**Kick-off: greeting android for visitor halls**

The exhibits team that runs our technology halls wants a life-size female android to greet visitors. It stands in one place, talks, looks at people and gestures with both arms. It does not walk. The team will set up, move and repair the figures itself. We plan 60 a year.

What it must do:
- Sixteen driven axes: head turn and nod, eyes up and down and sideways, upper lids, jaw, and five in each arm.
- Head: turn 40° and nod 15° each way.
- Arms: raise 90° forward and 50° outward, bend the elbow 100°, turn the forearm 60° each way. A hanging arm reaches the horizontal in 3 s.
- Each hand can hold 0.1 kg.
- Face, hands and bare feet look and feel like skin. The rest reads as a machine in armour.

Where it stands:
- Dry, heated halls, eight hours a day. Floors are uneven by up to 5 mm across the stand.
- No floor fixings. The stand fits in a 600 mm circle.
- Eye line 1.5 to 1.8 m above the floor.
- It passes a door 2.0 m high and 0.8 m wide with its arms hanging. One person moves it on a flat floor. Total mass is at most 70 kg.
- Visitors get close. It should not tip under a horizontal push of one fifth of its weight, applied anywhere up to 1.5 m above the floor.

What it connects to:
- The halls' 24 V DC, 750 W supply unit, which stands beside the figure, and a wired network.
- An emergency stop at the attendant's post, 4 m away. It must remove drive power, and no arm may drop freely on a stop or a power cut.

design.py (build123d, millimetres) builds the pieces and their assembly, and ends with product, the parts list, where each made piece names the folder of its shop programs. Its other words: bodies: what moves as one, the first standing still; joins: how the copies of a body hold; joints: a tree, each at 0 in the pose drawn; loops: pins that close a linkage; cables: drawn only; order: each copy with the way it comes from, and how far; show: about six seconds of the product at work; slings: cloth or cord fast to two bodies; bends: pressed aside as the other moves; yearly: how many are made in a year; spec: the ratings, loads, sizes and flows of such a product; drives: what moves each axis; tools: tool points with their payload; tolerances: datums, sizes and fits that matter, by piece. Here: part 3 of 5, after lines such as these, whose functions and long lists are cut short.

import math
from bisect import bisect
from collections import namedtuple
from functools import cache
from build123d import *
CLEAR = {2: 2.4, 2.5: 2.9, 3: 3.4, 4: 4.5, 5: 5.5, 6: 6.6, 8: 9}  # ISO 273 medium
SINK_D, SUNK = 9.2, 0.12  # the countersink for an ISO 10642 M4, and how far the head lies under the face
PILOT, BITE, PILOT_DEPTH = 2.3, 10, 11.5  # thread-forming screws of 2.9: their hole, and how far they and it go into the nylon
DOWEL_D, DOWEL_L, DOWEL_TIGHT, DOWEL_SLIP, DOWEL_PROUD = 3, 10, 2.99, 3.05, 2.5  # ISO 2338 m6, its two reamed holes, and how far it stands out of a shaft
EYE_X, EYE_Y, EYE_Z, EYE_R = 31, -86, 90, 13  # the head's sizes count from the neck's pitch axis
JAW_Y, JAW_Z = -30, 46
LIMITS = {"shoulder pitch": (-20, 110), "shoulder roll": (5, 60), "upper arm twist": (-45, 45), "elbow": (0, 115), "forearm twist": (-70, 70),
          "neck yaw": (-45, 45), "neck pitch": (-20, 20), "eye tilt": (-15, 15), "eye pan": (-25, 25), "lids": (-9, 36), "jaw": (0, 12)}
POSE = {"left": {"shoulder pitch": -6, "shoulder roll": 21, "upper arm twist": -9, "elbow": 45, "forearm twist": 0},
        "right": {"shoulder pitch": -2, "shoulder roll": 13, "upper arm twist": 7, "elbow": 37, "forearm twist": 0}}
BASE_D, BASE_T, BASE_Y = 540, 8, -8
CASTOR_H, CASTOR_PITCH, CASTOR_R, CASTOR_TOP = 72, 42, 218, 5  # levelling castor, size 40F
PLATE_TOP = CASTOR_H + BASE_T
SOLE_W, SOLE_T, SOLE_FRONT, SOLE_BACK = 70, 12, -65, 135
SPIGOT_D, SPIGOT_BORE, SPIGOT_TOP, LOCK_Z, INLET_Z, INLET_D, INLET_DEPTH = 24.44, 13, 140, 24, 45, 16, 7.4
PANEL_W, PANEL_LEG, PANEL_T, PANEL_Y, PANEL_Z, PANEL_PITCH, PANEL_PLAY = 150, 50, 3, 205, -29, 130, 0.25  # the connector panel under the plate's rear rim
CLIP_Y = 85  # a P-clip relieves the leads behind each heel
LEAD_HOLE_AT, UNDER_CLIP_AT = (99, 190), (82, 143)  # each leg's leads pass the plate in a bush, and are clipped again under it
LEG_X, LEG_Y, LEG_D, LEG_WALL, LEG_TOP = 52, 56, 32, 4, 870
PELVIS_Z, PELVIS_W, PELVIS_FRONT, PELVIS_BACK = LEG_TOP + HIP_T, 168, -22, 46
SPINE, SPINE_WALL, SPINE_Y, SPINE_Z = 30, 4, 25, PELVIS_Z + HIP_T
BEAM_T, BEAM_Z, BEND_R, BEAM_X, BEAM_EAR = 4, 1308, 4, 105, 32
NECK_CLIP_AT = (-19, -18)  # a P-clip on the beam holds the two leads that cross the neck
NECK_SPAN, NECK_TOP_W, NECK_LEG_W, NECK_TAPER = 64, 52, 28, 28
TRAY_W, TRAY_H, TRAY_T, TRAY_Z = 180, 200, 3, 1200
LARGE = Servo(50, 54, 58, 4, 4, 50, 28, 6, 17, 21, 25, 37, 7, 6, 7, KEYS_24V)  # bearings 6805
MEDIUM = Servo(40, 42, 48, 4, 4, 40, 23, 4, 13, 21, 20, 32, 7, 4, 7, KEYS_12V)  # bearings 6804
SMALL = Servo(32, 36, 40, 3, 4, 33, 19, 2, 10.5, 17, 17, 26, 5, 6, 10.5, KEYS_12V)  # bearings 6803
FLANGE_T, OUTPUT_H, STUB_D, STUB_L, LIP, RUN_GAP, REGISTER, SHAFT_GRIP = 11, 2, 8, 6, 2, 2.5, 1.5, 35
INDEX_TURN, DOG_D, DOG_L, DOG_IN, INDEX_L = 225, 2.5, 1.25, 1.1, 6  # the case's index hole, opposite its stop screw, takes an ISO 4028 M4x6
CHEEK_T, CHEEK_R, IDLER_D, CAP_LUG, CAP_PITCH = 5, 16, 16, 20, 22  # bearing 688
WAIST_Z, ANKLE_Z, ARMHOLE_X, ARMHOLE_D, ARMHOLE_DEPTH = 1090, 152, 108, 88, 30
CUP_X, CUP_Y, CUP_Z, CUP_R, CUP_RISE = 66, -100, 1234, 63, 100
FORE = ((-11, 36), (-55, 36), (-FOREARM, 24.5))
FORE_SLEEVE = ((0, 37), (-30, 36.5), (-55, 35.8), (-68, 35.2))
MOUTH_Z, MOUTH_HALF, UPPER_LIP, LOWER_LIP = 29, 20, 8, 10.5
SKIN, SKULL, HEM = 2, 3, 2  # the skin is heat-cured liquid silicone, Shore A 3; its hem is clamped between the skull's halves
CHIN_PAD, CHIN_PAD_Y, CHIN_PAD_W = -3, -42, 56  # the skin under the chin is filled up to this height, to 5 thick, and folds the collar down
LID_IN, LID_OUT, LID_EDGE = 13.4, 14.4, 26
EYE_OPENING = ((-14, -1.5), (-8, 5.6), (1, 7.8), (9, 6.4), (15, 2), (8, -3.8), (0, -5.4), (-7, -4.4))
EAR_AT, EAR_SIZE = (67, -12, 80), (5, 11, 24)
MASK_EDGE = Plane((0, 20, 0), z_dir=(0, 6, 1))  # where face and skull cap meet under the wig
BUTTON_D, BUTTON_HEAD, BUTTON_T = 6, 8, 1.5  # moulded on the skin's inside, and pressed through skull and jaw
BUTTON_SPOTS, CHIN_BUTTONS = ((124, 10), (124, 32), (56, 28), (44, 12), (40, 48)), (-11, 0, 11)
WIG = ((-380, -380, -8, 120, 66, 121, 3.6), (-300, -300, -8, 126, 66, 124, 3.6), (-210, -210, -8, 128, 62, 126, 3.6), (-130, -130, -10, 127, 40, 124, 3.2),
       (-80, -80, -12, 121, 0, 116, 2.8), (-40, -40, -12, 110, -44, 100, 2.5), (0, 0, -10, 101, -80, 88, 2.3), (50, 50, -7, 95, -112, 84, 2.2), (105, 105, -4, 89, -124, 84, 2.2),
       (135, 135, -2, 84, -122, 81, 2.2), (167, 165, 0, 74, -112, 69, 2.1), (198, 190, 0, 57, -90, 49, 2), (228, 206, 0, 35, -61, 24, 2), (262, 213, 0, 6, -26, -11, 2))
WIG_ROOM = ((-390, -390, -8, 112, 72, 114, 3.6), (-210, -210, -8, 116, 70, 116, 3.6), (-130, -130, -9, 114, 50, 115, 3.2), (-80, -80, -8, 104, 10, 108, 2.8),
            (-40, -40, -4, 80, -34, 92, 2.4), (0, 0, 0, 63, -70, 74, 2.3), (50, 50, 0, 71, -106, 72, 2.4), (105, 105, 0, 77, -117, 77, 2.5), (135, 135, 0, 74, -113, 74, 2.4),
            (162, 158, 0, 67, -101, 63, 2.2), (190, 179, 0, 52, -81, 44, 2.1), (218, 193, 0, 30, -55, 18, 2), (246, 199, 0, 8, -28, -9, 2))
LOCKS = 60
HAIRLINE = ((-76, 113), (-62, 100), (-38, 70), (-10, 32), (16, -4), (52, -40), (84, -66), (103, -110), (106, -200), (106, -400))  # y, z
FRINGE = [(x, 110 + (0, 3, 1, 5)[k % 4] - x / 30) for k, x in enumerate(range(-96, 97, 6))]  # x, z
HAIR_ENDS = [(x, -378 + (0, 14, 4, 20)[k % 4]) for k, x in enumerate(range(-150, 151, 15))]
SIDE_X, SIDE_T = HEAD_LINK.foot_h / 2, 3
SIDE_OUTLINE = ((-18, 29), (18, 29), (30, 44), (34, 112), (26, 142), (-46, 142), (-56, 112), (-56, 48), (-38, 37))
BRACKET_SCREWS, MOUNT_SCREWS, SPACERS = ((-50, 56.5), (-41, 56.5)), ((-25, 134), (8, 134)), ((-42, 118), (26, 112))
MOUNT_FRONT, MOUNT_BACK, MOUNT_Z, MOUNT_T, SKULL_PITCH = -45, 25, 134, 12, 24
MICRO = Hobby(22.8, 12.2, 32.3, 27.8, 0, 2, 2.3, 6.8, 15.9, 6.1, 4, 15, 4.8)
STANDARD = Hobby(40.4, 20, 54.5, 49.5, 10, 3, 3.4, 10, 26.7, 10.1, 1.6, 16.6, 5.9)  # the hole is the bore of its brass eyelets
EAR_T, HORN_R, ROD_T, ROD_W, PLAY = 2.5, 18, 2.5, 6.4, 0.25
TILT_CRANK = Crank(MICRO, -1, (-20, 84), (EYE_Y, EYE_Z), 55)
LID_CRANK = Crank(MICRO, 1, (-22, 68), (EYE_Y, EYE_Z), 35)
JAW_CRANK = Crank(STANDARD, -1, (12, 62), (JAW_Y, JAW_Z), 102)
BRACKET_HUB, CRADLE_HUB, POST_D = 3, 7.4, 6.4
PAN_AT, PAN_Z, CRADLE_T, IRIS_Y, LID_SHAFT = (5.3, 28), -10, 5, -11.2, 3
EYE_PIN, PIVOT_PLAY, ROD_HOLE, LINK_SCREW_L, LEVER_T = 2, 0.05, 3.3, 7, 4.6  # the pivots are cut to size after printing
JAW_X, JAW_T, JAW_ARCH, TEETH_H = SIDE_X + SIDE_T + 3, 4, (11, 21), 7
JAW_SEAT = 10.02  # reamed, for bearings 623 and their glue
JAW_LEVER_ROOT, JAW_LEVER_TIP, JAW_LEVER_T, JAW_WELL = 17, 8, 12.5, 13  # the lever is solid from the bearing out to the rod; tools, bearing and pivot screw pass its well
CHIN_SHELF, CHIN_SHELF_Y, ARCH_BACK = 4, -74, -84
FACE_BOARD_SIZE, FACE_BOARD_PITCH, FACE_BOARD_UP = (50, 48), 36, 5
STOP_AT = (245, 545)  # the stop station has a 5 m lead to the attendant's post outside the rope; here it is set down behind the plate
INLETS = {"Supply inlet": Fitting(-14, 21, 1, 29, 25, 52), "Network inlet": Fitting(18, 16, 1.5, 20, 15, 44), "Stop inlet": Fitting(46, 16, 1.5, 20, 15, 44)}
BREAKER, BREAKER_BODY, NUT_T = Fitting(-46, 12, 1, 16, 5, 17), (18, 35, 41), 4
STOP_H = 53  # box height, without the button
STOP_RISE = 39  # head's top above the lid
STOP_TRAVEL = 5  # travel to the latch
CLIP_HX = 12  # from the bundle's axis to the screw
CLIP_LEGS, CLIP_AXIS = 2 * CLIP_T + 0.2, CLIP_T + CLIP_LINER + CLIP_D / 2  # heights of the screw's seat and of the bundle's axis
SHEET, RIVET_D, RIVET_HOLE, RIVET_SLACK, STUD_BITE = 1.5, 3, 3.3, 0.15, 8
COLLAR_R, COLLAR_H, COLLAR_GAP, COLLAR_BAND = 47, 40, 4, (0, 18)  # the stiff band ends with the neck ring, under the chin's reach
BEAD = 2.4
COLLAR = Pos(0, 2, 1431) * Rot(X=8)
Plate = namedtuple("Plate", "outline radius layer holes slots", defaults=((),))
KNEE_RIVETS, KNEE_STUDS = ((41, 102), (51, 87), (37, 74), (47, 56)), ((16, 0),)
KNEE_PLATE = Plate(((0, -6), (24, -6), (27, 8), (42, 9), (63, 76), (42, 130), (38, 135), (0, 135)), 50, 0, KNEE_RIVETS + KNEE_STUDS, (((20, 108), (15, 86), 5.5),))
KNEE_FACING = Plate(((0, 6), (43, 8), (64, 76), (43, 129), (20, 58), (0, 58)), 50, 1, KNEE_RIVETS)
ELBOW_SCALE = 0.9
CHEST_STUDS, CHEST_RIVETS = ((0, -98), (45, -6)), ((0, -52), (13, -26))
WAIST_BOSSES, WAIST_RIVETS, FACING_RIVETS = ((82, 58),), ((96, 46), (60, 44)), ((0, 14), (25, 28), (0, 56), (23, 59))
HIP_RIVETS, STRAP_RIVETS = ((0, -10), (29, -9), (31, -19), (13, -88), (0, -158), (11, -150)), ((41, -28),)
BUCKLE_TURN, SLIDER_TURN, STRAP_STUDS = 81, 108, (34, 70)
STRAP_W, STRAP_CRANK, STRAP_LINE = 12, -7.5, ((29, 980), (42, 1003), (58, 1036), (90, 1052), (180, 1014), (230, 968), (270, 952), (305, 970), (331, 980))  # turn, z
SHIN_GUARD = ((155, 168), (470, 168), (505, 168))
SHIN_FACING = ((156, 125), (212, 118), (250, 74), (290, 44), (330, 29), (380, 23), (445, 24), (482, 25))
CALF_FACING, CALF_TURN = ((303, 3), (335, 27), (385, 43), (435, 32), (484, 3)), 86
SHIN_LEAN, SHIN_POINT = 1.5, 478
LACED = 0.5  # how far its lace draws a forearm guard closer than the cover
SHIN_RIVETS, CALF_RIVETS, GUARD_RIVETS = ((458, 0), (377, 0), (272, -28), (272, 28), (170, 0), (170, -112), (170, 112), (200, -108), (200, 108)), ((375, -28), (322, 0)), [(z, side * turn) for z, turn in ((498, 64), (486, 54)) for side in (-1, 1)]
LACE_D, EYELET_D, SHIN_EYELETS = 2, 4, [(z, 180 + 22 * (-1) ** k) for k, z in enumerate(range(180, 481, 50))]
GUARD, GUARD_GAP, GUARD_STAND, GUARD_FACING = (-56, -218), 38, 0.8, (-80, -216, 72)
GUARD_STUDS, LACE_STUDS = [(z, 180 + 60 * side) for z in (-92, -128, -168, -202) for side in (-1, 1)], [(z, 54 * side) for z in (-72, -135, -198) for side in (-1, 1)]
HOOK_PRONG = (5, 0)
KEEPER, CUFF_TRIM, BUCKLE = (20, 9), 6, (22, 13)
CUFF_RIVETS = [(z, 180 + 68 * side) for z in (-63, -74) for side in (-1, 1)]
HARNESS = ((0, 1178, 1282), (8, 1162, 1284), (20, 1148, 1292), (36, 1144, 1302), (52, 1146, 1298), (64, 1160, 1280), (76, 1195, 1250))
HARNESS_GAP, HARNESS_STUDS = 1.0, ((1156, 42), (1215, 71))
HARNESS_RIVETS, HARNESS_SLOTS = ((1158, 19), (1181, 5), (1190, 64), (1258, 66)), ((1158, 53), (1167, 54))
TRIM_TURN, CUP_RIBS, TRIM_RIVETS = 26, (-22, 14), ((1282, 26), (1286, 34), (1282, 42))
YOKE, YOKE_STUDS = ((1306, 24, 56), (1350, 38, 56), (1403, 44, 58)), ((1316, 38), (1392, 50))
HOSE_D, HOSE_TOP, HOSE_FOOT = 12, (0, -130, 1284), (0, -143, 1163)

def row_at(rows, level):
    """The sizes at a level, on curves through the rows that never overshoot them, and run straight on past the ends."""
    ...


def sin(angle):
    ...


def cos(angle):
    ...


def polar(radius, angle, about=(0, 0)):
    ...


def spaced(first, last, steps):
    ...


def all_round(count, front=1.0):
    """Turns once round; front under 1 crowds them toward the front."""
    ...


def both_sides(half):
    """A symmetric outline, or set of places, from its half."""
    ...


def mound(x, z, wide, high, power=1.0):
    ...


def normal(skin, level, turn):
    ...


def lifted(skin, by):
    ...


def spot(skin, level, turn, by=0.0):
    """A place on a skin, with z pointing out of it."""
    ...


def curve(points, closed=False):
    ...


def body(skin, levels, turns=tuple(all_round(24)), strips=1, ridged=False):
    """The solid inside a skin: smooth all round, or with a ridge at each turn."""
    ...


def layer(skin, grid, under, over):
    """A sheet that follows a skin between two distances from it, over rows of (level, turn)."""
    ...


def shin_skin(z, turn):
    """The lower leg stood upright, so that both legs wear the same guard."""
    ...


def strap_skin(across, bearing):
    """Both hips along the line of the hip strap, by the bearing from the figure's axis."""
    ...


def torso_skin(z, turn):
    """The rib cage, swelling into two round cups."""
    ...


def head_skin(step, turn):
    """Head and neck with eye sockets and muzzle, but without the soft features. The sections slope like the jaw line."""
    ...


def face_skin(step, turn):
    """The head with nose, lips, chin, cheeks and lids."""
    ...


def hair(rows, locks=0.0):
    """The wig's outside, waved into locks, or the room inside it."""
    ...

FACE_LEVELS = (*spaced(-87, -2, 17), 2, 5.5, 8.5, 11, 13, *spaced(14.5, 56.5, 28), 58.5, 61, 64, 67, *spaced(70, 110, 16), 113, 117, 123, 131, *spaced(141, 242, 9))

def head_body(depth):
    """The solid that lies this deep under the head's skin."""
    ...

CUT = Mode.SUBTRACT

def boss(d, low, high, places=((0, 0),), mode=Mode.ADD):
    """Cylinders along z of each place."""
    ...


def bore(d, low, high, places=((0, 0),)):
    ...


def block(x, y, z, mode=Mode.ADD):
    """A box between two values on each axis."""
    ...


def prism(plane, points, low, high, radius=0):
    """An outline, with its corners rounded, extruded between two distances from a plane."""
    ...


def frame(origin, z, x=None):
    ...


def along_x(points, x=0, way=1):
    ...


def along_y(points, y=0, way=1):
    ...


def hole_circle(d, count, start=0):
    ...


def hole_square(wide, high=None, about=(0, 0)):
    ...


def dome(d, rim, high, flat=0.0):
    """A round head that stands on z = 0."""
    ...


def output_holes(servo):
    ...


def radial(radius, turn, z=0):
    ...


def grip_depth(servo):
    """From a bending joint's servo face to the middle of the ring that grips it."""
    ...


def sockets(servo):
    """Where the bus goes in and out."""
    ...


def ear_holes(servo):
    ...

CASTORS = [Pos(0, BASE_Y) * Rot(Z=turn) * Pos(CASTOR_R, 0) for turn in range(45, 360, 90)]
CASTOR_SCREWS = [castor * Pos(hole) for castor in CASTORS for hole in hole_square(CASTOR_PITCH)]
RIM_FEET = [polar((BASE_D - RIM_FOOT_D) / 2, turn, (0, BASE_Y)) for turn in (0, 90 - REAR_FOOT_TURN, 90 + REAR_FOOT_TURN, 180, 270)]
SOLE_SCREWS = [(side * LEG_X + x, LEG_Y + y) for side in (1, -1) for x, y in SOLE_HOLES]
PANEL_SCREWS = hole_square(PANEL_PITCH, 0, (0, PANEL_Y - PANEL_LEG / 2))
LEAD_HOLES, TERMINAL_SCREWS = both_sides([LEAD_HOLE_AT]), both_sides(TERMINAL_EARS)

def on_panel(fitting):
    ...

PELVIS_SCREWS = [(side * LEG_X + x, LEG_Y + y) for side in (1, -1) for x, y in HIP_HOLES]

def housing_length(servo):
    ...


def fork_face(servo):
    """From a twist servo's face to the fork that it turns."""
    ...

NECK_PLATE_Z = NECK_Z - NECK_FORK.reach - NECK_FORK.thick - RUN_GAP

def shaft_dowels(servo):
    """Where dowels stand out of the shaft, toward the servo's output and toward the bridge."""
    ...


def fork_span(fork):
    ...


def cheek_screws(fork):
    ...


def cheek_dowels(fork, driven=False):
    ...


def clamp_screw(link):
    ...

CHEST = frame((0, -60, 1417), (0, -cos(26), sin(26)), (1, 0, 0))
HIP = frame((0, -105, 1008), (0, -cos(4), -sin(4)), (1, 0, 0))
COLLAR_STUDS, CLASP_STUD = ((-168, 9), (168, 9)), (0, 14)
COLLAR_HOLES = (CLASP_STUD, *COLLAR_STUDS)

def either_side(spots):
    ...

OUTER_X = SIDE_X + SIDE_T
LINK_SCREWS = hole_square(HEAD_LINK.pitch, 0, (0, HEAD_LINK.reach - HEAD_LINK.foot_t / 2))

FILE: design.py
def make_side_plate(side):
    """Drawn flat: x is the head's y, y its z."""
    cranks = [crank for crank in (TILT_CRANK, LID_CRANK, JAW_CRANK) if crank.side == side]
    with BuildPart() as plate:
        add(prism(Plane.XY, SIDE_OUTLINE, 0, SIDE_T, 4))
        for servo, _, (y, z), *_ in cranks:
            block((y - servo.width / 2 - PLAY, y + servo.width / 2 + PLAY), (z - servo.end - PLAY, z - servo.end + servo.length + PLAY), (0, SIDE_T), CUT)
            block((y, y + math.copysign(servo.width / 2 + 2.5, -y)), (z - 2.5, z + 2.5), (0, SIDE_T), CUT)  # the lead passes here as the servo goes in
            bore(servo.screw, 0, SIDE_T, [(y + across, z - along) for along, across in ear_holes(servo)])
        bore(CLEAR[3], 0, SIDE_T, [*LINK_SCREWS, *BRACKET_SCREWS, *MOUNT_SCREWS, *SPACERS])
        bore(3, 0, SIDE_T, [(JAW_Y, JAW_Z)])
    return plate.part


def make_eye_bracket():
    z = BRACKET_SCREWS[0][1]
    with BuildPart() as bracket:
        add(prism(Plane.XY, both_sides([(BRACKET_HUB, EYE_Y - 4), (SIDE_X, -56), (SIDE_X, -36)]), z - 4.5, z + 4.5))
        block((-BRACKET_HUB, BRACKET_HUB), (EYE_Y - 4, EYE_Y + 4), (z, EYE_Z))
        boss(8, -BRACKET_HUB, BRACKET_HUB, along_x([(EYE_Y, EYE_Z)]))
        bore(LID_SHAFT + PIVOT_PLAY, -BRACKET_HUB, BRACKET_HUB, along_x([(EYE_Y, EYE_Z)]))
        bore(PILOT, -SIDE_X, SIDE_X, along_x(BRACKET_SCREWS))
    return bracket.part

def make_skull_mount():
    top = MOUNT_Z + MOUNT_T / 2
    with BuildPart() as mount:
        block((-SIDE_X, SIDE_X), (MOUNT_FRONT, MOUNT_BACK), (top - MOUNT_T, top))
        add(prism(Plane.XY, both_sides([(11, MOUNT_FRONT + 11), (11, MOUNT_BACK - 11)]), top - MOUNT_T, top, 4), mode=CUT)  # for the servo leads
        boss(7, top, top + FACE_BOARD_UP, hole_square(FACE_BOARD_PITCH, 0))
        bore(PILOT, top - 8, top + FACE_BOARD_UP, hole_square(FACE_BOARD_PITCH, 0))
        bore(PILOT, -SIDE_X, SIDE_X, along_x(MOUNT_SCREWS))
        for y, way in ((MOUNT_FRONT, 1), (MOUNT_BACK, -1)):
            bore(PILOT, 0, PILOT_DEPTH, along_y(hole_square(SKULL_PITCH, 0, (0, MOUNT_Z)), y, way))
    return mount.part


PAN_SEAT = frame((*PAN_AT, PAN_Z + MICRO.face), (0, 0, -1), (1, 0, 0))


def make_eye_cradle():
    face, half, pin = OUTER_X + MICRO.face, CRADLE_T / 2, polar(HORN_R, TILT_CRANK.rise)
    with BuildPart() as cradle:
        block((-face, EYE_X + half), (15.5, 21), (-half, half))
        for way in (1, -1):
            block((way * EYE_X - half, way * EYE_X + half), (0, 16), (-half, half))
            block((way * (BRACKET_HUB + PLAY), way * CRADLE_HUB), (0, 16), (-half, half))
            block((way * (MICRO.length / 2 + PLAY), way * 17), (20, PAN_AT[1] + 5), (-CRADLE_T, half))
            boss(8, BRACKET_HUB + PLAY, CRADLE_HUB, along_x([(0, 0)], way=way))
        boss(POST_D, -half, half, hole_square(2 * EYE_X, 0))
        add(prism(Plane.YZ, [(15.5, 0), (21, 0), (20, 9), (pin[0] + 2, pin[1] + 2), (pin[0], pin[1] - 2.5), (14.5, 7)], -face, LEVER_T - face))
        boss(5.6, -face, LEVER_T - face, along_x([pin]))
        bore(1.6, -face, LEVER_T - face, along_x([pin]))
        bore(LID_SHAFT + PIVOT_PLAY, -9, face, along_x([(0, 0)]))
        bore(EYE_PIN + PIVOT_PLAY, -half, half, hole_square(2 * EYE_X, 0))
        bore(1.7, 0, 10, [PAN_SEAT * Pos(hole) for hole in ear_holes(MICRO)])
    return cradle.part


def make_eyeball():
    with BuildPart() as eye:
        Sphere(EYE_R, rotation=(0, 0, 90))
        split(bisect_by=Plane.XZ.offset(-IRIS_Y), keep=Keep.BOTTOM)
        add(prism(Plane.XY, both_sides([(2.6, -3.8), (13, 15)]), -CRADLE_T / 2 - PLAY, CRADLE_T / 2 + PLAY), mode=CUT)
        with BuildSketch(Plane.XY.offset(PAN_Z)):
            SlotCenterPoint((0, 12), (0, HORN_R), 5.5)
        extrude(amount=LEVER_T)
        bore(1.6, PAN_Z, 0, [(0, HORN_R)])
        bore(EYE_PIN + 0.05, -EYE_R, 8)
    return eye.part


def make_iris():
    with BuildPart() as iris:
        Sphere(EYE_R, rotation=(0, 0, 90))
        split(bisect_by=Plane.XZ.offset(-IRIS_Y))
    return iris.part


PAN_PINS = [(-EYE_X, HORN_R), (EYE_X, HORN_R), (PAN_AT[0], PAN_AT[1] + HORN_R)]


def make_pan_bar():
    with BuildPart() as bar:
        with BuildSketch():
            SlotCenterPoint((0, HORN_R), PAN_PINS[1], ROD_W)
            SlotCenterPoint((PAN_AT[0], HORN_R + PAN_AT[1] / 2), PAN_PINS[2], ROD_W)
            Polygon((PAN_AT[0] - 12, HORN_R), (PAN_AT[0] + 12, HORN_R), PAN_PINS[2], align=None)
        extrude(amount=-ROD_T)
        bore(ROD_HOLE, -ROD_T, 0, PAN_PINS)
    return bar.part


def rod_length(crank):
    return math.dist(crank.at, crank.pivot)


def make_push_rod(crank):
    length = rod_length(crank)
    with BuildPart() as rod:
        with BuildSketch():
            SlotCenterPoint((length / 2, 0), (length, 0), ROD_W)
        extrude(amount=ROD_T)
        bore(ROD_HOLE, 0, ROD_T, [(0, 0), (length, 0)])
    return rod.part


def wedge(first, last, radius, low, high, inner=0.0):
    """A sector about the x axis, between two angles above straight ahead."""
    with BuildPart() as sector:
        with BuildSketch(Plane((0, 0, 0), x_dir=(1, 0, 0), z_dir=(0, -sin(first), -cos(first)))):
            with Locations(((low + high) / 2, (inner + radius) / 2)):
                Rectangle(abs(high - low), radius - inner)
        revolve(axis=Axis((0, 0, 0), (-1, 0, 0)), revolution_arc=last - first)
    return sector.part


def make_upper_lids():
    face, pin = OUTER_X + MICRO.face, polar(HORN_R, LID_CRANK.rise)
    eyes = [Pos(x, 0, 0) * Rot(Y=90) for x in (-EYE_X, EYE_X)]
    with BuildPart() as lids:
        with Locations(*eyes):
            Sphere(LID_OUT)
        add(wedge(LID_EDGE, 140, 20, -EYE_X - 12.5, EYE_X + 12.5), mode=Mode.INTERSECT)
        add(wedge(45, 112, 7, -9, 9, 4.5))
        for way in (1, -1):
            add(wedge(LID_EDGE + 4, 136, 7, way * (CRADLE_HUB + PLAY), way * 20))
            boss(8, CRADLE_HUB + PLAY, 15.5, along_x([(0, 0)], way=way))
        add(prism(Plane.YZ, [polar(11, 44), (pin[0], pin[1] - 1), (pin[0], pin[1] + 2.6), polar(12, 72)], face - LEVER_T, face))
        boss(5.6, face - LEVER_T, face, along_x([pin]))
        bore(1.6, face - LEVER_T, face, along_x([pin]))
        with Locations(*eyes):
            Sphere(LID_IN, mode=CUT)
        bore(LID_SHAFT + 0.1, -14.2, 14.2, along_x([(0, 0)]))
        with Locations(Rot(X=45)):
            block((-14.2, 14.2), (-LID_SHAFT / 2 - 0.05, LID_SHAFT / 2 + 0.05), (-5, 0), CUT)  # the hubs drop onto the shaft
    return lids.part


def make_lash_strip():
    with BuildPart() as lashes:
        Sphere(LID_OUT + 0.2, rotation=(0, 90, 0))
        add(wedge(LID_EDGE - 11, LID_EDGE, 20, -12.5, 12.5), mode=Mode.INTERSECT)
        add(wedge(LID_EDGE - 10, LID_EDGE - 7, LID_OUT + 2, -6, 6))
        Sphere(LID_IN, rotation=(0, 90, 0), mode=CUT)
    return lashes.part


def chin_buttons():
    """Where the heads of the chin's buttons bear, inside the jaw's arch."""
    return along_y([(x, sum(JAW_ARCH) / 2) for x in CHIN_BUTTONS], ARCH_BACK - 2)


def make_jaw():
    pivot, pin = (JAW_Y, JAW_Z), polar(HORN_R, JAW_CRANK.rise, (JAW_Y, JAW_Z))
    outer, ends = JAW_X + JAW_T, ((JAW_LEVER_ROOT, pivot), (JAW_LEVER_TIP, pin))
    with BuildPart() as jaw:
        arch = [(0, -96), (13, -92), (23, -78), (outer, -58), (outer, -48), (JAW_X, -48), (JAW_X - 2, -58), (16, -75), (0, ARCH_BACK)]
        add(prism(Plane.XY, both_sides(arch), JAW_ARCH[0], JAW_ARCH[1], 1.5))
        for way in (1, -1):
            add(prism(Plane.YZ, [(-58, JAW_ARCH[0]), (-48, JAW_ARCH[0]), polar(7, -35, pivot), polar(7, 145, pivot), (-58, JAW_ARCH[1] + 2)], *sorted((way * JAW_X, way * outer))))
            boss(15, JAW_X, outer, along_x([pivot], way=way))
        with BuildSketch(Plane.YZ.offset(-JAW_X)):
            flank = math.degrees(math.acos((JAW_LEVER_ROOT - JAW_LEVER_TIP) / 2 / HORN_R))
            left, right = ([polar(d / 2, JAW_CRANK.rise + way * flank, at) for d, at in ends] for way in (1, -1))
            Polygon(*right, *reversed(left), align=None)
            for d, at in ends:
                with Locations(at):
                    Circle(d / 2)
        extrude(amount=-JAW_LEVER_T)
        bore(JAW_WELL, outer, 50, along_x([pivot], way=-1))
        boss(6.4, JAW_X, OUTER_X + STANDARD.face, along_x([pin], way=-1))
        bore(1.6, outer + 4, 50, along_x([pin], way=-1))
        bore(JAW_SEAT, -50, 50, along_x([pivot]))
        bore(BUTTON_D, -20, 0, chin_buttons())
        bore(BUTTON_HEAD + 0.2, 0, 16, chin_buttons())
    return jaw.part


def make_teeth():
    with BuildPart() as teeth:
        with BuildSketch():
            SlotArc(CenterArc((0, 22), 20, 228, 84, mode=Mode.PRIVATE), 5)
        extrude(amount=2)
        with BuildSketch():
            with Locations((0, 22)), PolarLocations(20, 6, 230, 96):
                Ellipse(1.7, 2.6)
        extrude(amount=TEETH_H)
    return teeth.part


def skull_buttons():
    return [spot(head_skin, *at, -SKIN) for at in either_side(BUTTON_SPOTS)]


def skull_half(depth, y, way):
    """A shell that begins this deep under the skin, with two screw wells to the skull mount."""
    wells = along_y(hole_square(SKULL_PITCH, 0, (0, MOUNT_Z)), y, way)
    with BuildPart() as room:
        add(head_body(depth + SKULL))
        bore(10.5, 0, 90, wells)
    with BuildPart() as skull:
        add(head_body(depth))
        add(room.part, mode=CUT)
        split(bisect_by=MASK_EDGE.offset(-0.2 if way > 0 else -HEM), keep=Keep.TOP if way > 0 else Keep.BOTTOM)
        bore(CLEAR[3], 0, 3, wells)
        bore(6.5, 3, 90, wells)
    return skull.part


def make_skull_front():
    palate = MOUTH_Z + 0.5 + TEETH_H
    with BuildPart() as skull:
        add(skull_half(SKIN, MOUNT_FRONT, -1))
        add(prism(Plane.YZ, [(-130, palate), (-76, palate), (-44, 28), (-22, 0), (-22, -50), (-130, -50)], -90, 90), mode=CUT)  # room for jaw and throat
        split(bisect_by=NECKLINE)
        for way in (1, -1):
            add(prism(Plane.XZ, [(way * x, EYE_Z + z) for x, z in ((9, -18), (50, -18), (50, 24), (9, 24))], 55, 130, 9), mode=CUT)
        add(prism(Plane.XY, both_sides([(0, -106.5), (10, -105), (20, -100), (20, -88)]), palate, palate + 2.5))
        bore(BUTTON_D, -SKULL - 1, 1, skull_buttons())
        bore(BUTTON_HEAD + 1, -SKULL - 3, -SKULL + 0.5, skull_buttons())
    return skull.part


NECKLINE = Plane((0, 0, -15), z_dir=(0, -0.16, 1))
THROAT = Plane((0, 0, -19), z_dir=(0, -0.36, 1))  # the skin's lower edge stays inside the collar when the head tips back


def make_skull_cap():
    with BuildPart() as cap:
        add(skull_half(0, MOUNT_BACK, 1))
        split(bisect_by=NECKLINE)
    return cap.part


@cache
def face_form():
    """The outside of the head, with its ears."""
    with BuildPart() as ear:
        Sphere(1, rotation=(0, 90, 0))
        scale(by=EAR_SIZE)
    with BuildPart() as head:
        add(body(face_skin, FACE_LEVELS, all_round(96, 0.3)))
        with Locations(*((way * EAR_AT[0], *EAR_AT[1:]) for way in (1, -1))):
            add(ear.part)
    return head.part


def face_openings():
    """Almond openings for the eyes and the slit between the lips."""
    with BuildPart() as openings:
        with BuildSketch(Plane.XZ.offset(-EYE_Y)):
            for way in (1, -1):
                points = [(way * (EYE_X + x), EYE_Z + z) for x, z in EYE_OPENING]
                with BuildLine():
                    Spline(*points[:5])
                    Spline(*points[4:], points[0])
                make_face()
            with Locations((0, MOUTH_Z)):
                SlotOverall(2 * MOUTH_HALF - 2, 1.1)
        extrude(amount=45)
    return openings.part


@cache
def face_core():
    """What the skin is pulled over: the skull, and the balls in which the lids turn. The jaw lies on a shelf in the chin and is buttoned to it."""
    with BuildPart() as hem:
        add(prism(MASK_EDGE, hole_circle(700, 4), -HEM, 5))
        add(head_body(SKIN + SKULL), mode=CUT)
    with BuildPart() as core:
        add(head_body(SKIN))
        add(hem.part, mode=CUT)
        bore(BUTTON_D, -SKULL, 1, skull_buttons())
        bore(BUTTON_HEAD, 0.5 - SKULL - BUTTON_T, 0.5 - SKULL, skull_buttons())
        bore(BUTTON_D, -30, 0, chin_buttons())
        bore(BUTTON_HEAD, 0, BUTTON_T, chin_buttons())
        with Locations((EYE_X, EYE_Y, EYE_Z), (-EYE_X, EYE_Y, EYE_Z)):
            Sphere(LID_OUT + 0.4, rotation=(0, 0, 90))
        block((-60, 60), (-130, CHIN_SHELF_Y), (JAW_ARCH[0] - CHIN_SHELF, JAW_ARCH[0]), CUT)
        add(prism(Plane.YZ, [(-130, CHIN_PAD), (CHIN_PAD_Y - 6, CHIN_PAD), (CHIN_PAD_Y, CHIN_PAD - 6), (CHIN_PAD_Y, -30), (-130, -30)], -CHIN_PAD_W, CHIN_PAD_W), mode=CUT)
    return core.part


def make_face_skin():
    with BuildPart() as skin:
        add(face_form())
        add(face_core(), mode=CUT)
        add(face_openings(), mode=CUT)
        split(bisect_by=MASK_EDGE, keep=Keep.BOTTOM)
        split(bisect_by=THROAT)
    return skin.part


def make_wig():
    with BuildPart() as wig:
        add(body(hair(WIG, 0.5), (*spaced(-380, 100, 10), *spaced(125, 262, 7)), all_round(2 * LOCKS), ridged=True))
        add(body(hair(WIG_ROOM), (*spaced(-390, 100, 16), *spaced(120, 246, 8))), mode=CUT)
        add(prism(Plane.YZ, [*HAIRLINE, (HAIRLINE[0][0], HAIRLINE[-1][1])], -200, 200), mode=CUT)
        add(prism(Plane.XZ, [*FRINGE, (200, -400), (-200, -400)], -HAIRLINE[0][0] - 1, 200), mode=CUT)
        add(prism(Plane.XZ, [*HAIR_ENDS, (150, -420), (-150, -420)], -200, 0), mode=CUT)
    return wig.part


# ======== Costume: plates cut from sheet, and guards that follow the body

def smaller(plate, by):
    shrink = lambda points: tuple((x * by, y * by) for x, y in points)
    return Plate(shrink(plate.outline), plate.radius * by, plate.layer, shrink(plate.holes), tuple((*shrink(ends), w * by) for *ends, w in plate.slots))


ELBOW_PLATE, ELBOW_FACING = smaller(KNEE_PLATE, ELBOW_SCALE), smaller(KNEE_FACING, ELBOW_SCALE)


def stretch(plate):
    """A layer's length at mid thickness against the length under the stack."""
    return 1 + (plate.layer + 0.5) * SHEET / plate.radius if plate.radius else 1


def plate_blank(plate):
    """The plate as it is cut, flat."""
    wide = lambda points: [(x * stretch(plate), y) for x, y in points]
    with BuildSketch() as blank:
        Polygon(*wide(both_sides(plate.outline)), align=None)
        fillet(blank.vertices(), 1.5)
        with Locations(*wide(both_sides(plate.holes))):
            Circle(RIVET_HOLE / 2, mode=CUT)
        for *ends, width in plate.slots:
            for way in (1, -1):
                a, b = (Vector(way * x, y) for x, y in wide(ends))
                SlotCenterPoint((a + b) / 2, b, width, mode=CUT)
    return blank.sketch.face()


def on_plate(plate, at, height):
    """A place on a stack of plates, with z pointing out of it."""
    if not plate.radius:
        return Pos(*at, height)
    return Pos(0, 0, -plate.radius) * Rot(Y=math.degrees(at[0] / plate.radius)) * Pos(0, at[1], plate.radius + height)


def make_plate(plate):
    blank, under = plate_blank(plate), plate.layer * SHEET
    with BuildPart() as sheet:
        if plate.radius:
            radius = plate.radius + under
            seen = lambda p: (radius * math.sin(p.X / stretch(plate) / plate.radius), p.Y, -plate.radius)
            wires = [Wire([curve([seen(edge @ t) for t in spaced(0, 1, 12)]) for edge in wire.edges()]) for wire in (blank.outer_wire(), *blank.inner_wires())]
            form = Face.extrude(Edge.make_three_point_arc((-radius, -50, -plate.radius), (0, -50, under), (radius, -50, -plate.radius)), (0, 250, 0))
            rolled = form.intersect(Solid.extrude(Face(wires[0], wires[1:]), (0, 0, 2 * radius)))
            thicken(rolled.faces(), SHEET, normal_override=(0, 0, 1))
        else:
            extrude(Pos(Z=under) * blank, SHEET, dir=(0, 0, 1))
    return sheet.part


def on_collar(turn, z, height):
    return frame((*polar(COLLAR_R + height, turn - 90), z), (*polar(1, turn - 90), 0), (*polar(1, turn), 0))


def make_collar_strip(layer_no, low, high):
    """Rolled to a ring that is open at the back."""
    with BuildPart() as strip:
        with BuildSketch(Plane.XZ.rotated((0, 0, 90 + COLLAR_GAP / 2))):
            with Locations((COLLAR_R + (layer_no + 0.5) * SHEET, (low + high) / 2)):
                Rectangle(SHEET, high - low)
        revolve(axis=Axis.Z, revolution_arc=360 - COLLAR_GAP)
        bore(RIVET_HOLE, -1, 4, [on_collar(*at, 0) for at in COLLAR_HOLES])
    return strip.part


def make_collar_bead(layer_no):
    with BuildPart() as bead:
        with BuildSketch(Plane.XZ.rotated((0, 0, 108))):
            with Locations((COLLAR_R + (layer_no + 1) * SHEET, 0)):
                Circle(BEAD / 2)
                Rectangle(BEAD, BEAD, align=(Align.MAX, Align.CENTER), mode=CUT)
        revolve(axis=Axis.Z, revolution_arc=151 if layer_no else 324)
    return bead.part


def make_clasp():
    """Its hinged lower tab lies on the chest plate."""
    tab = (COLLAR * on_collar(*CLASP_STUD, 2 * SHEET)).inverse() * CHEST * Pos(Z=2 * SHEET + 0.1)
    with BuildPart() as clasp:
        with BuildSketch():
            SlotCenterPoint((0, -3), (0, 0), 13)
        extrude(amount=SHEET)
        boss(6, -8, 8, along_x([(-10.5, 3.2)]))
        with BuildSketch(Plane(tab)):
            SlotCenterPoint((0, -6), (0, -9), 12)
        extrude(amount=SHEET)
        add(tab * Pos(0, -9, SHEET) * dome(8, 0.5, 2.8))
        add(prism(Plane.YZ, [(-10, 5), (-11.5, 4), *(tuple(point(tab, (0, y, SHEET / 2))[1:]) for y in (-0.4, 2.4))], -3, 3))
        bore(RIVET_HOLE, 0, SHEET)
    return clasp.part


def make_microphone():
    """A foam-capped lapel microphone whose clip grips the edge of the chest plate, which runs along y."""
    with BuildPart() as microphone:
        boss(25, -4, 26, along_y([(0, 18)]))
        fillet(microphone.edges().filter_by(GeomType.CIRCLE), 10)
        boss(10, -22, 0, along_y([(0, 18)]))
        block((-7, 3), (-18, -10), (-1.5, 15))
        block((-7, 0.5), (-18, -10), (0, 2 * SHEET), CUT)
    return microphone.part


def make_waist_boss():
    with BuildPart() as knob:
        add(prism(Plane.XY, hole_circle(30, 6), 0, 6, 2))
        add(dome(24, 11, 17, 12))
        bore(CLEAR[3], 0, 20)
        bore(8.5, 1.5, 20)
    return knob.part


def shin_grid(rows, levels, count, centre=0):
    return [[(z, centre + u * row_at(rows, z)[0]) for u in spaced(-1, 1, count)] for z in spaced(rows[0][0], rows[-1][0], levels)]


KNEE = frame((0, -13, 490 - ANKLE_Z), (0, -cos(5), -sin(5)), (1, 0, 0))


def shin_rivets():
    calves = [(z, side * (CALF_TURN + turn)) for z, turn in CALF_RIVETS for side in (1, -1)]
    return [spot(shin_skin, *at) for at in (*SHIN_RIVETS, *calves)]


def make_shin_guard():
    seats = [KNEE * on_plate(KNEE_PLATE, at, -0.15) for at in both_sides(KNEE_STUDS)]
    with BuildPart() as guard:
        add(layer(shin_skin, shin_grid(SHIN_GUARD, 22, 28), 0, SHEET - 0.1))
        boss(7, -10.5, 0, seats)
        bore(PILOT, -12, 0, seats)
        bore(RIVET_HOLE, -1, 3, shin_rivets() + [spot(shin_skin, *at) for at in GUARD_RIVETS])
        bore(EYELET_D, -1, 3, [spot(shin_skin, *at) for at in SHIN_EYELETS])
    return guard.part


def make_shin_lace():
    """From eyelet to eyelet across the guard's gap, where it bears on the calf."""
    with BuildPart() as lace:
        boss(EYELET_D, 0.3, SHEET + LACE_D + 0.3, [spot(shin_skin, *at) for at in SHIN_EYELETS])
        for (z, turn), (high, other) in zip(SHIN_EYELETS, SHIN_EYELETS[1:]):
            line = lambda u: Vector(lifted(shin_skin, LACE_D / 2 + SHEET - (SHEET + 0.1) * mound(u - 0.5, 0, 0.1, 1, 1.5))(z + u * (high - z), turn + u * (other - turn)))
            add(Solid.make_loft([Wire.make_circle(LACE_D / 2, Plane(line(u), x_dir=(way := line(u + 0.01) - line(u - 0.01)).cross(Vector(0, 1, 0)), z_dir=way)) for u in spaced(0, 1, 20)]))
    return lace.part


def make_shin_facing():
    with BuildPart() as facing:
        add(layer(shin_skin, shin_grid(SHIN_FACING, 26, 20), SHEET, 2 * SHEET))
        for way in (1, -1):
            split(bisect_by=Plane((0, 0, SHIN_POINT - ANKLE_Z), z_dir=(way * 1.3, 0, 1)), keep=Keep.BOTTOM)
        bore(RIVET_HOLE, 0, 5, shin_rivets())
    return facing.part


@cache
def make_calf_facing():
    with BuildPart() as facing:
        add(layer(shin_skin, shin_grid(CALF_FACING, 14, 10, CALF_TURN), SHEET, 2 * SHEET))
        bore(RIVET_HOLE, 0, 5, shin_rivets())
    return facing.part


def guard_skin(z, turn):
    """The cone under the forearm guard, which stands off the cover by the rivets' backs."""
    (top, wide), (low, slim) = FORE[1:]
    return (*polar(wide + (slim - wide) * (z - top) / (low - top) + GUARD_STAND, turn - 90), z)


def guard_sector(top, low, half, under, over):
    with BuildPart() as sector:
        with BuildSketch(Plane.XZ.rotated((0, 0, 90 - half))):
            Polygon(*((guard_skin(z, 90)[0] + by, z) for z, by in ((low, under), (low, over), (top, over), (top, under))), align=None)
        revolve(axis=Axis.Z, revolution_arc=2 * half)
    return sector.part


ELBOW = frame((0, 45, -74), (0, 1, 0), (-1, 0, 0))


def make_forearm_guard():
    seats = [ELBOW * on_plate(ELBOW_PLATE, at, -0.2) for at in both_sides(ELBOW_PLATE.holes[-1:])]
    with BuildPart() as guard:
        add(guard_sector(*GUARD, 180 - GUARD_GAP, 0, SHEET))
        for z in (FORE_SLEEVE[-1][0] - 12, GUARD[1] + 6):  # beads that bear on the cover
            add(guard_sector(z, z - 4, 180 - GUARD_GAP, -GUARD_STAND - LACED, 0.5))
        boss(7, -8.6, 0, seats)
        bore(PILOT, -10, 0, seats)
        bore(RIVET_HOLE, -0.5, 3, [spot(guard_skin, *at) for at in GUARD_STUDS + LACE_STUDS + CUFF_RIVETS])
        bore(1.8, -3, 1, [lace_hook_seat(*at) * Pos(HOOK_PRONG) for at in LACE_STUDS])
    return guard.part


def make_lace_hook():
    with BuildPart() as hook:
        with BuildSketch():
            SlotCenterPoint((2, 0), (4, 0), 9)
        extrude(amount=SHEET)
        block((5, 6.5), (-2.5, 2.5), (0, 5.5))
        block((3, 6.5), (-2.5, 2.5), (4.5, 5.5))
        boss(1.6, -1.6, 0, [HOOK_PRONG])
        bore(RIVET_HOLE, 0, SHEET)
    return hook.part


def lace_hook_seat(z, turn):
    """With x toward the gap in the guard."""
    return frame(lifted(guard_skin, SHEET)(z, turn), normal(guard_skin, z, turn), (*polar(math.copysign(1, -turn), turn), 0))


def make_forearm_facing():
    with BuildPart() as facing:
        add(guard_sector(*GUARD_FACING, SHEET + 0.03, 2 * SHEET))
        bore(RIVET_HOLE, 0, 5, [spot(guard_skin, *at) for at in GUARD_STUDS])
        bore(1.9, -3, 1, [keeper_seat(*at) * Pos(HOOK_PRONG) for at in GUARD_STUDS])
    return facing.part


def keeper_seat(z, turn):
    return frame(lifted(guard_skin, 2 * SHEET)(z, turn), normal(guard_skin, z, turn), (*polar(math.copysign(1, 180 - turn), turn), 0))


def make_keeper():
    """A bright bar across the edge of the forearm facing."""
    with BuildPart() as keeper:
        with BuildSketch():
            RectangleRounded(*KEEPER, 2)
        extrude(amount=SHEET)
        boss(1.6, -1.6, 0, [HOOK_PRONG])
        bore(RIVET_HOLE, 0, SHEET)
    return keeper.part


def make_cuff_trim():
    return guard_sector(GUARD_FACING[1] + CUFF_TRIM, GUARD_FACING[1], 180 - GUARD_GAP, 2 * SHEET, 2 * SHEET + 0.8)


def make_buckle():
    with BuildPart() as buckle:
        with BuildSketch():
            RectangleRounded(*BUCKLE, 3)
            with GridLocations(BUCKLE[0] - 8, 0, 2, 1):
                RectangleRounded(4, BUCKLE[1] - 4, 1, mode=CUT)
            Circle(RIVET_HOLE / 2, mode=CUT)
        extrude(amount=SHEET)
    return buckle.part


HOSE = frame(HOSE_FOOT, Vector(HOSE_TOP) - Vector(HOSE_FOOT), (1, 0, 0))
HOSE_L = round(math.dist(HOSE_TOP, HOSE_FOOT))


def make_bust_harness():
    grid = [[(z, turn) for z in spaced(*row_at(HARNESS, abs(turn)), 30)] for turn in spaced(-HARNESS[-1][0], HARNESS[-1][0], 64)]
    with BuildPart() as harness:
        add(layer(torso_skin, grid, HARNESS_GAP, HARNESS_GAP + SHEET - 0.15))
        with Locations(HOSE):
            for z in (26, HOSE_L - 12):  # eyes for the hose
                boss(HOSE_D + 4, z - 2, z + 2)
                block((-3, 3), (0, (HOSE.inverse() * spot(torso_skin, HOSE_FOOT[2] + z, 0, HARNESS_GAP + 0.7)).position.Y), (z - 2, z + 2))
            bore(HOSE_D, 0, HOSE_L)
        bore(RIVET_HOLE, -1, 5, [spot(torso_skin, *at) for at in either_side(HARNESS_STUDS + HARNESS_RIVETS + TRIM_RIVETS)])
        seats = [spot(torso_skin, *at) for at in either_side(HARNESS_STUDS[:1] + HARNESS_RIVETS)]  # flat, where the sheet is creased
        bore(8.4, HARNESS_GAP + SHEET, 5, seats)
        bore(5, -1, HARNESS_GAP - RIVET_SLACK, seats)
        with BuildSketch(*(Plane(torso_skin(*at), x_dir=Vector(normal(torso_skin, *at)).cross(Vector(0, 0, 1)), z_dir=normal(torso_skin, *at)) for at in either_side(HARNESS_SLOTS))):
            SlotOverall(22, 4)
        extrude(amount=6, both=True, mode=CUT)
    return harness.part


def make_harness_edging():
    grid = [[(row_at(HARNESS, abs(turn))[0] + up, turn) for up in (0, 2, 4)] for turn in spaced(-HARNESS[-1][0], HARNESS[-1][0], 128)[2:-2]]
    with BuildPart() as edging:
        add(layer(torso_skin, grid, HARNESS_GAP + SHEET - 0.05, HARNESS_GAP + SHEET + 0.8))
    return edging.part


@cache
def make_cup_trim():
    """Bright ribs over the left cup, between a top bar and a lower bow."""
    grid = [[(z, turn) for z in spaced(1170, 1300, 26)] for turn in spaced(4, 62, 26)]
    with BuildPart() as trim:
        add(layer(torso_skin, grid, HARNESS_GAP + SHEET, HARNESS_GAP + 2 * SHEET))
        with BuildSketch(Plane((CUP_X, CUP_Y, CUP_Z), x_dir=(*polar(1, TRIM_TURN), 0), z_dir=(*polar(1, TRIM_TURN - 90), 0))):
            Ellipse(51, 56)
            with Locations((0, -3)):
                Ellipse(47.5, 50, mode=CUT)
            for bow in CUP_RIBS:
                SlotArc(Edge.make_three_point_arc((0.6 * bow, 48), (bow, 0), (0.4 * bow, -52)), 4.5)
        extrude(amount=90, mode=Mode.INTERSECT)
        bore(RIVET_HOLE, 0, 6, [spot(torso_skin, *at) for at in TRIM_RIVETS])
    return trim.part


@cache
def make_harness_strap():
    grid = [[(z, turn) for turn in spaced(*row_at(YOKE, z), 12)] for z in spaced(YOKE[0][0], YOKE[-1][0], 16)]
    with BuildPart() as strap:
        add(layer(torso_skin, grid, HARNESS_GAP, HARNESS_GAP + SHEET - 0.15))
        bore(RIVET_HOLE, -1, 5, [spot(torso_skin, *at) for at in YOKE_STUDS])
    return strap.part


def make_hose():
    with BuildPart() as hose:
        boss(HOSE_D - 2, 0, HOSE_L)
        boss(HOSE_D, 0, 2.4, [(0, 0, z) for z in range(0, HOSE_L - 1, 4)])
        bore(HOSE_D - 3.5, 0, HOSE_L + 1)
    return hose.part


def make_hip_strap():
    grid = [[(z, turn) for z in spaced(-STRAP_W / 2, STRAP_W / 2, 2)] for turn in spaced(STRAP_LINE[0][0], STRAP_LINE[-1][0], 72)]
    with BuildPart() as strap:
        add(layer(strap_skin, grid, 0, SHEET))
        for way in (1, -1):
            with Locations(spot(strap_skin, 0, way * BUCKLE_TURN)):
                block((-8, 8), (-8, 8), (0.5, 4))
            with Locations(frame(strap_skin(0, way * SLIDER_TURN), out := Vector(normal(strap_skin, 0, way * SLIDER_TURN)), out.cross(Vector(0, 0, 1)))):
                block((-3, 3), (-8.5, 8.5), (0.5, 4))
            with Locations(*(spot(strap_skin, 0, way * turn, SHEET - 0.4) for turn in STRAP_STUDS)):
                add(dome(8, 0.9, 3.2))
            with Locations(HIP * Pos(way * STRAP_RIVETS[0][0], STRAP_RIVETS[0][1])):  # a cranked link at each end
                block((-5 * way, 20 * way), (-4.5, 4.5), (2 * SHEET, 3 * SHEET))
                block((17 * way, 20 * way), (-4.5, 4.5), (STRAP_CRANK, 3 * SHEET))
                bore(RIVET_HOLE, 0, 6)
    return strap.part


# ======== Where each copy goes, in the order of assembly
# Every machine screw goes in with medium thread lock.
# Legs, feet and hands are not slid on as their steps say: foam and silicone are poured round the inserts and cure cold

PLACES, BODIES, JOINS, JOINTS, LOOPS, DRIVES, TOOLS, ORDER = {}, {"frame": []}, [], [], [], [], [], []
FIGURE = Pos(0, 0, PLATE_TOP)
FLIP = Rot(X=180)
UP, DOWN, FRONT, BACK = (0, 0, 1), (0, 0, -1), (0, -1, 0), (0, 1, 0)
SIDES = (("left", 1), ("right", -1))


def point(at, local=(0, 0, 0)):
    return [round(c, 4) for c in (at * Pos(local)).position]


def heading(at, local=UP):
    return [round(c, 6) for c in (at * Pos(local)).position - at.position]


def place(piece, link, at):
    PLACES.setdefault(piece, []).append(at)
    BODIES.setdefault(link, []).append(f"{piece}-{len(PLACES[piece])}")
    return BODIES[link][-1]


def step(steps, names, at, way, travel):
    steps.append({"put": names, "from": heading(at, way), "travel": travel})


def put(steps, piece, link, at, way=UP, travel=60, **joins):
    """One copy, which comes from a way in its own coordinates. Each keyword names a join and the copy that it is made with."""
    name = place(piece, link, at)
    step(steps, [name], at, way, travel)
    JOINS.extend([name, other, how] for how, other in joins.items())
    return name


def fasten(steps, piece, link, at, places, travel=45, **joins):
    """Screws, rivets or pins; those that point one way go in at one step."""
    batches = {}
    for local in places:
        where = at * (local if isinstance(local, Location) else Pos(local))
        name = place(piece, link, where)
        batches.setdefault(tuple(heading(where)), []).append(name)
        JOINS.extend([name, other, how] for how, other in joins.items())
    steps.extend({"put": names, "from": list(way), "travel": travel} for way, names in batches.items())


def raised(points, z):
    return [(x, y, z) for x, y in points]

def aside(steps, name, built, at, way, travel=150):
    """A group that is built on the bench and then brought in, straight or by a list of moves."""
    way_in = {"path": [heading(at, move) for move in way]} if isinstance(way, list) else {"from": heading(at, way), "travel": travel}
    steps.extend([{"group": name, "steps": built}, {"put": ["@" + name], **way_in}])


def unit(steps, name, parts, links, at, turned=None, way=UP, travel=60):
    """The two parts of a bought unit, which go in together."""
    names = [place(f"{name} {part}", link, where) for part, link, where in zip(parts, links, (at, at if turned is None else turned))]
    step(steps, names, at, way, travel)
    return names


SERVO_PARTS, RINGS = ("case", "output"), ("outer ring", "inner ring")
FAMILY = {LARGE: ("Shoulder servo", "Shoulder", "Bearing 6805"), MEDIUM: ("Bus servo", "Twist", "Bearing 6804"), SMALL: ("Wrist servo", "Wrist", "Bearing 6803")}
# rated and peak N m, degrees a second
RATING = {"shoulder pitch": (10, 20, 45), "shoulder roll": (10, 20, 45), "upper arm twist": (4, 8, 60), "elbow": (4, 8, 60), "forearm twist": (1, 2.5, 90),
          "neck yaw": (4, 8, 60), "neck pitch": (4, 8, 45), "eye tilt": (0.2, 0.6, 250), "eye pan": (0.2, 0.6, 250), "lids": (0.2, 0.6, 400), "jaw": (0.6, 1.8, 120)}


def hinge(name, links, at, axis=UP, span=None):
    JOINTS.append({"name": name, "type": "hinge", "on": links[0], "moves": links[1], "at": point(at), "axis": heading(at, axis), **({"range": span} if span else {})})


def drive(hand, name, links, at, axis, servo):
    posed = POSE[hand][name] if hand else 0
    hinge(f"{hand} {name}".strip(), links, at, axis, [limit - posed for limit in LIMITS[name]])
    DRIVES.append({"joint": JOINTS[-1]["name"], "by": servo, **dict(zip(("rated", "peak", "speed"), RATING[name])), "brake": False})


def bearing_cartridge(servo, links, at, turned):
    """The outer rings slide into their seat, where the lip and the servo's pilot shut them in. The shaft is pressed in on the bench, against an anvil under the near inner ring."""
    _, size, bearing = FAMILY[servo]
    built, pinned, between = [], [], at * Pos(Z=OUTPUT_H + servo.width)
    put(built, f"{size} housing", links[0], at)
    far = unit(built, bearing, RINGS, links, between * Pos(Z=servo.spacer), way=DOWN)
    put(built, f"{size} bearing spacer", links[0], between, DOWN)
    put(built, f"{size} inner spacer", links[1], between, DOWN)
    near = unit(built, bearing, RINGS, links, at * Pos(Z=OUTPUT_H), way=DOWN)
    shaft = put(pinned, f"{size} shaft", links[1], turned)
    fasten(pinned, "Dowel", links[1], turned, [end * Pos(Z=DOWEL_PROUD - DOWEL_L) for end in shaft_dowels(servo)], 12, press=shaft)
    aside(built, f"{links[1]} shaft", pinned, turned, UP, 60)
    JOINS.extend([ring, shaft, "press"] for ring in (near[1], far[1]))
    return built


def bolt_shaft(steps, servo, link, at, bridge=None):
    if bridge:
        put(steps, bridge, link, at * Pos(Z=fork_face(servo)))
    fasten(steps, "Cap screw M3x40", link, at, raised(output_holes(servo), OUTPUT_H + SHAFT_GRIP))


def bolt_flange(steps, servo, link, at):
    """The first screw has the tall head that ends the joint's travel; the bridge sweeps over the others."""
    holes, face = hole_circle(servo.circle, servo.screws), housing_length(servo) + BEAM_T
    fasten(steps, "Stop screw M4x35", link, at, raised(holes[:1], face))
    fasten(steps, "Countersunk screw M4x35", link, at, raised(holes[1:], face - SUNK))


def plug_in(steps, servo, link, case, used=(0, 1)):
    piece, number = case.split("-")
    fasten(steps, "Shoulder plug" if servo is LARGE else "Bus plug", link, PLACES[piece][int(number) - 1], [sockets(servo)[k] for k in used], 6, snap=case)


def tie_on(piece, link, at, held):
    ORDER.append({"put": [tie := place(piece, link, at)], "in_place": "tied"})
    JOINS.append([tie, held, "tie"])


def tie_at_ear(piece, link, at, gripping):
    """Round the clamp screw of the link that was fitted last."""
    screw = f"Cap screw M{gripping.screw}x18"
    tie_on(piece, link, at, f"{screw}-{len(PLACES[screw])}")


def fit_clip(at, screw):
    unit(ORDER, "P-clip", ("band", "liner"), ("frame", "frame"), at, travel=12)
    fasten(ORDER, screw, "frame", at, [(CLIP_HX, 0, CLIP_LEGS)], 20)


def grip_servo(steps, link, links, at, link_at, off_middle):
    """Slides a servo into a link's ring up to its spacer. The index screw clocks it, so that its stop screw lies amid the cheek's notch in the middle of the range."""
    servo = link.servo
    face = at * Pos(Z=grip_depth(servo))
    case = face * Rot(Z=135 + off_middle)
    put(steps, f"{FAMILY[servo][0]} spacer", links[1], at * Pos(Z=link.thick / 2))
    names = unit(steps, FAMILY[servo][0], SERVO_PARTS, links[::-1], case, face, travel=70)
    JOINS.append([names[0], steps[0]["put"][0], "clamp"])
    fasten(steps, "Index screw", links[1], link_at, [radial(servo.d / 2 - DOG_IN, link.index)])
    fasten(steps, f"Cap screw M{link.screw}x18", links[1], link_at, [clamp_screw(link)])
    fasten(steps, "Stop screw M3x6", links[1], case, [Pos(servo.rear / 2, servo.rear / 2, -servo.length) * FLIP])
    return names


def fit_cheeks(steps, name, fork, links, at, servo):
    """Dowels locate each cheek on bridge and output, and carry the joint's torque. The bearing goes in while the cheeks can still swing on their dowels' play; their screws come last."""
    half = fork_span(fork) / 2
    faces = {"drive": at * Pos(Z=half), "idler": at * FLIP * Pos(Z=half)}
    for kind, face in faces.items():
        built = []
        cheek = put(built, f"{name} {kind} cheek", links[0], face)
        fasten(built, "Dowel", links[0], face, raised(cheek_dowels(fork, kind == "drive"), CHEEK_T - DOWEL_L), 12, press=cheek)
        aside(steps, f"{links[0]} {kind} cheek", built, face, UP, 15)
    fasten(steps, "Button screw M3x10", links[0], at, raised(output_holes(fork.servo), half + CHEEK_T), 12)
    outer, inner = unit(steps, "Bearing 688", RINGS, links, face, travel=15)
    JOINS.extend([[outer, cheek, "glue"], [inner, servo[0], "press"]])
    for face in faces.values():
        fasten(steps, "Button screw M4x12", links[0], face, raised(cheek_screws(fork), CHEEK_T), 14)


def fit_covers(steps, name, link, at, screws):
    put(steps, f"{name} cover front", link, at, FRONT)
    back = put(steps, f"{name} cover back", link, at, BACK)
    for x, z, gap, length in screws:
        fasten(steps, f"Tapping screw 2.9x{length}", link, at, along_y([(x, z)], length - BITE - gap), 80)
    return back


def riveted_stack(plates, link, at):
    """Plates laid on each other, with a rivet in each hole that no stud takes."""
    built = []
    for name, plate in plates.items():
        put(built, name, link, at, travel=40)
    studs = (*KNEE_STUDS, *ELBOW_PLATE.holes[-1:], *CHEST_STUDS, *WAIST_BOSSES, *STRAP_RIVETS)
    for hole in sorted({hole for plate in plates.values() for hole in plate.holes} - set(studs)):
        through = [plate for plate in plates.values() if hole in plate.holes]
        fasten(built, RIVETS[len(through)], link, at, [on_plate(through[0], spot_at, (through[-1].layer + 1) * SHEET) for spot_at in both_sides([hole])], 10)
    return built


RIVETS = {1: "Short cap rivet", 2: "Cap rivet", 3: "Long cap rivet"}


def rivet_on(steps, skin, spots, under, layers, link, at):
    fasten(steps, RIVETS[layers], link, at, [spot(skin, *where, under + layers * SHEET) for where in spots], 10)


def shin_frame(side):
    return FIGURE * Pos(side * LEG_X, 0, ANKLE_Z) * Rot(Y=side * SHIN_LEAN)


def build_stand():
    plate = put(ORDER, "Base plate", "frame", FIGURE)
    for at in raised(RIM_FEET, -BASE_T):
        put(ORDER, "Foot boss", "frame", FIGURE * Pos(at), DOWN, weld=plate)  # TIG fillet of 3 all round, in a jig
    put(ORDER, "Counterweight", "frame", FIGURE * Pos(Z=-BASE_T), DOWN, weld=plate)  # MIG fillets of 4, three stitches of 30 on each long side, with the plate clamped flat
    for castor in CASTORS:
        put(ORDER, "Levelling castor", "frame", FIGURE * Pos(Z=-BASE_T) * castor, DOWN)  # set with the pad outward
    fasten(ORDER, "Cap screw M6x12", "frame", FIGURE * Pos(Z=-BASE_T - CASTOR_TOP), [screw * FLIP for screw in CASTOR_SCREWS])
    for hand, side in SIDES:
        built, at = [], FIGURE * Pos(side * LEG_X, LEG_Y)
        put(built, "Spigot", "frame", at, weld=put(built, "Sole plate", "frame", at))  # TIG
        aside(ORDER, f"{hand} sole", built, at, UP)
    fasten(ORDER, "Countersunk screw M8x16", "frame", FIGURE, [Pos(x, y, -BASE_T) * FLIP for x, y in SOLE_SCREWS])


PANEL, STOP = FIGURE * Pos(Z=-BASE_T), Pos(STOP_AT) * Rot(Z=-30)


def build_controls():
    built = []
    put(built, "Connector panel", "frame", PANEL)
    for name, fitting in INLETS.items():
        put(built, f"{name} socket", "frame", PANEL * on_panel(fitting))
        put(built, f"{name} nut", "frame", PANEL * on_panel(fitting) * Pos(Z=-PANEL_T) * FLIP)
    put(built, "Main switch", "frame", PANEL * on_panel(BREAKER), DOWN)
    put(built, "Main switch nut", "frame", PANEL * on_panel(BREAKER))
    aside(ORDER, "connector panel", built, PANEL, DOWN)
    fasten(ORDER, "Button screw M5x10", "frame", PANEL, [Pos(x, y, -PANEL_T) * FLIP for x, y in PANEL_SCREWS])
    fasten(ORDER, "Cable bush", "frame", FIGURE, LEAD_HOLES, 20, press="Base plate-1")
    for _, side in SIDES:
        fit_clip(PANEL * frame((side * UNDER_CLIP_AT[0], UNDER_CLIP_AT[1], 0), DOWN, (-side, 0, 0)), "Button screw M5x8")
    for name, fitting in INLETS.items():
        put(ORDER, f"{name} plug", "frame", PANEL * on_panel(fitting))
    station = [place(f"Emergency stop station {part}", "stop button" if part == "head" else "frame", STOP) for part in ("base", "lid", "collar", "head")]
    step(ORDER, station, STOP, UP, 60)
    JOINTS.append({"name": "stop button", "type": "slide", "on": "frame", "moves": "stop button", "at": point(STOP, (0, 0, STOP_H + STOP_RISE)),
                   "axis": list(DOWN), "range": [0, STOP_TRAVEL], "holds_by": station[2:]})


def build_leg(hand, side):
    at, shin = FIGURE * Pos(side * LEG_X, LEG_Y), shin_frame(side)
    leg, guard, foot = [], [], []
    tube = put(leg, "Leg tube", "frame", at)
    put(leg, "Hip flange", "frame", at * Pos(Z=LEG_TOP), weld=tube)  # MIG fillet
    padding = put(leg, f"{hand.title()} leg padding", "frame", FIGURE, (side, 0, 0), 200, overmould=tube)
    skin = put(leg, f"{hand.title()} leg skin", "frame", FIGURE, (side, 0, 0), 200, overmould=padding)
    cuff = put(guard, "Shin guard", "frame", shin)
    put(guard, "Shin facing", "frame", shin, (0, -0.12, -1), 400)
    put(guard, "Left calf facing", "frame", shin, (1, 0, 0))
    put(guard, "Right calf facing", "frame", shin, (-1, 0, 0))
    fasten(guard, "Cap rivet", "frame", shin, [rivet * Pos(Z=2 * SHEET) for rivet in shin_rivets()], 10)
    rivet_on(guard, shin_skin, GUARD_RIVETS, 0, 1, "frame", shin)
    aside(guard, f"{hand} knee plates", riveted_stack({"Knee plate": KNEE_PLATE, "Knee facing": KNEE_FACING}, "frame", shin * KNEE), shin * KNEE, UP)
    fasten(guard, "Dome stud", "frame", shin * KNEE, [on_plate(KNEE_PLATE, stud, SHEET) for stud in both_sides(KNEE_STUDS)], 15)
    aside(leg, f"{hand} shin armour", guard, FIGURE, DOWN, 650)  # it is sprung open to pass the calf
    leg.append({"put": [lace := place("Shin lace", "frame", shin)], "in_place": "threaded"})
    JOINS.extend([lace, other, "tie"] for other in (cuff, skin))  # it is tied to the skin as well as to the guard, which it draws tight on the calf
    put(foot, f"{hand.title()} foot", "frame", at, overmould=put(foot, "Foot core", "frame", at))
    JOINS.append([foot[0]["put"][0], tube, "glue"])
    aside(leg, f"{hand} foot", foot, at, DOWN, 200)
    aside(ORDER, f"{hand} leg", leg, at, [(0, 0, 135), (side * 300, 0, 0)])
    fasten(ORDER, "Button screw M5x10", "frame", at, along_y([(0, LOCK_Z)], LEG_D / 2))
    put(ORDER, "Cable bush", "frame", at * along_y([(0, INLET_Z)], LEG_D / 2)[0], travel=20, press=tube)
    fit_clip(at * Pos(0, CLIP_Y, SOLE_T), "Button screw M5x10")


def build_frame():
    built = []
    plate = put(built, "Pelvis plate", "frame", FIGURE * Pos(Z=PELVIS_Z))
    spine = put(built, "Spine", "frame", FIGURE * Pos(0, SPINE_Y, SPINE_Z), weld=plate)  # MIG fillets, in a jig
    beam = put(built, "Shoulder beam", "frame", FIGURE * Pos(Z=BEAM_Z), weld=spine)
    posts = [put(built, "Neck post", "frame", FIGURE * Pos(0, y, BEAM_Z + BEAM_T) * Rot(X=90), BACK, weld=beam) for y in (NECK_SPAN / 2, BEAM_T - NECK_SPAN / 2)]
    JOINS.append([put(built, "Neck plate", "frame", FIGURE * Pos(Z=NECK_PLATE_Z), weld=posts[0]), posts[1], "weld"])
    aside(ORDER, "upper frame", built, FIGURE, [(0, -22, 70), (0, 0, 200)])
    fasten(ORDER, "Cap screw M8x20", "frame", FIGURE, raised(PELVIS_SCREWS, SPINE_Z), 250)
    fit_clip(FIGURE * Pos(*NECK_CLIP_AT, BEAM_Z + BEAM_T) * Rot(Z=180), "Button screw M5x8")


TRAY = FIGURE * frame((0, SPINE_Y - SPINE / 2 - TRAY_T, TRAY_Z), FRONT, (1, 0, 0))
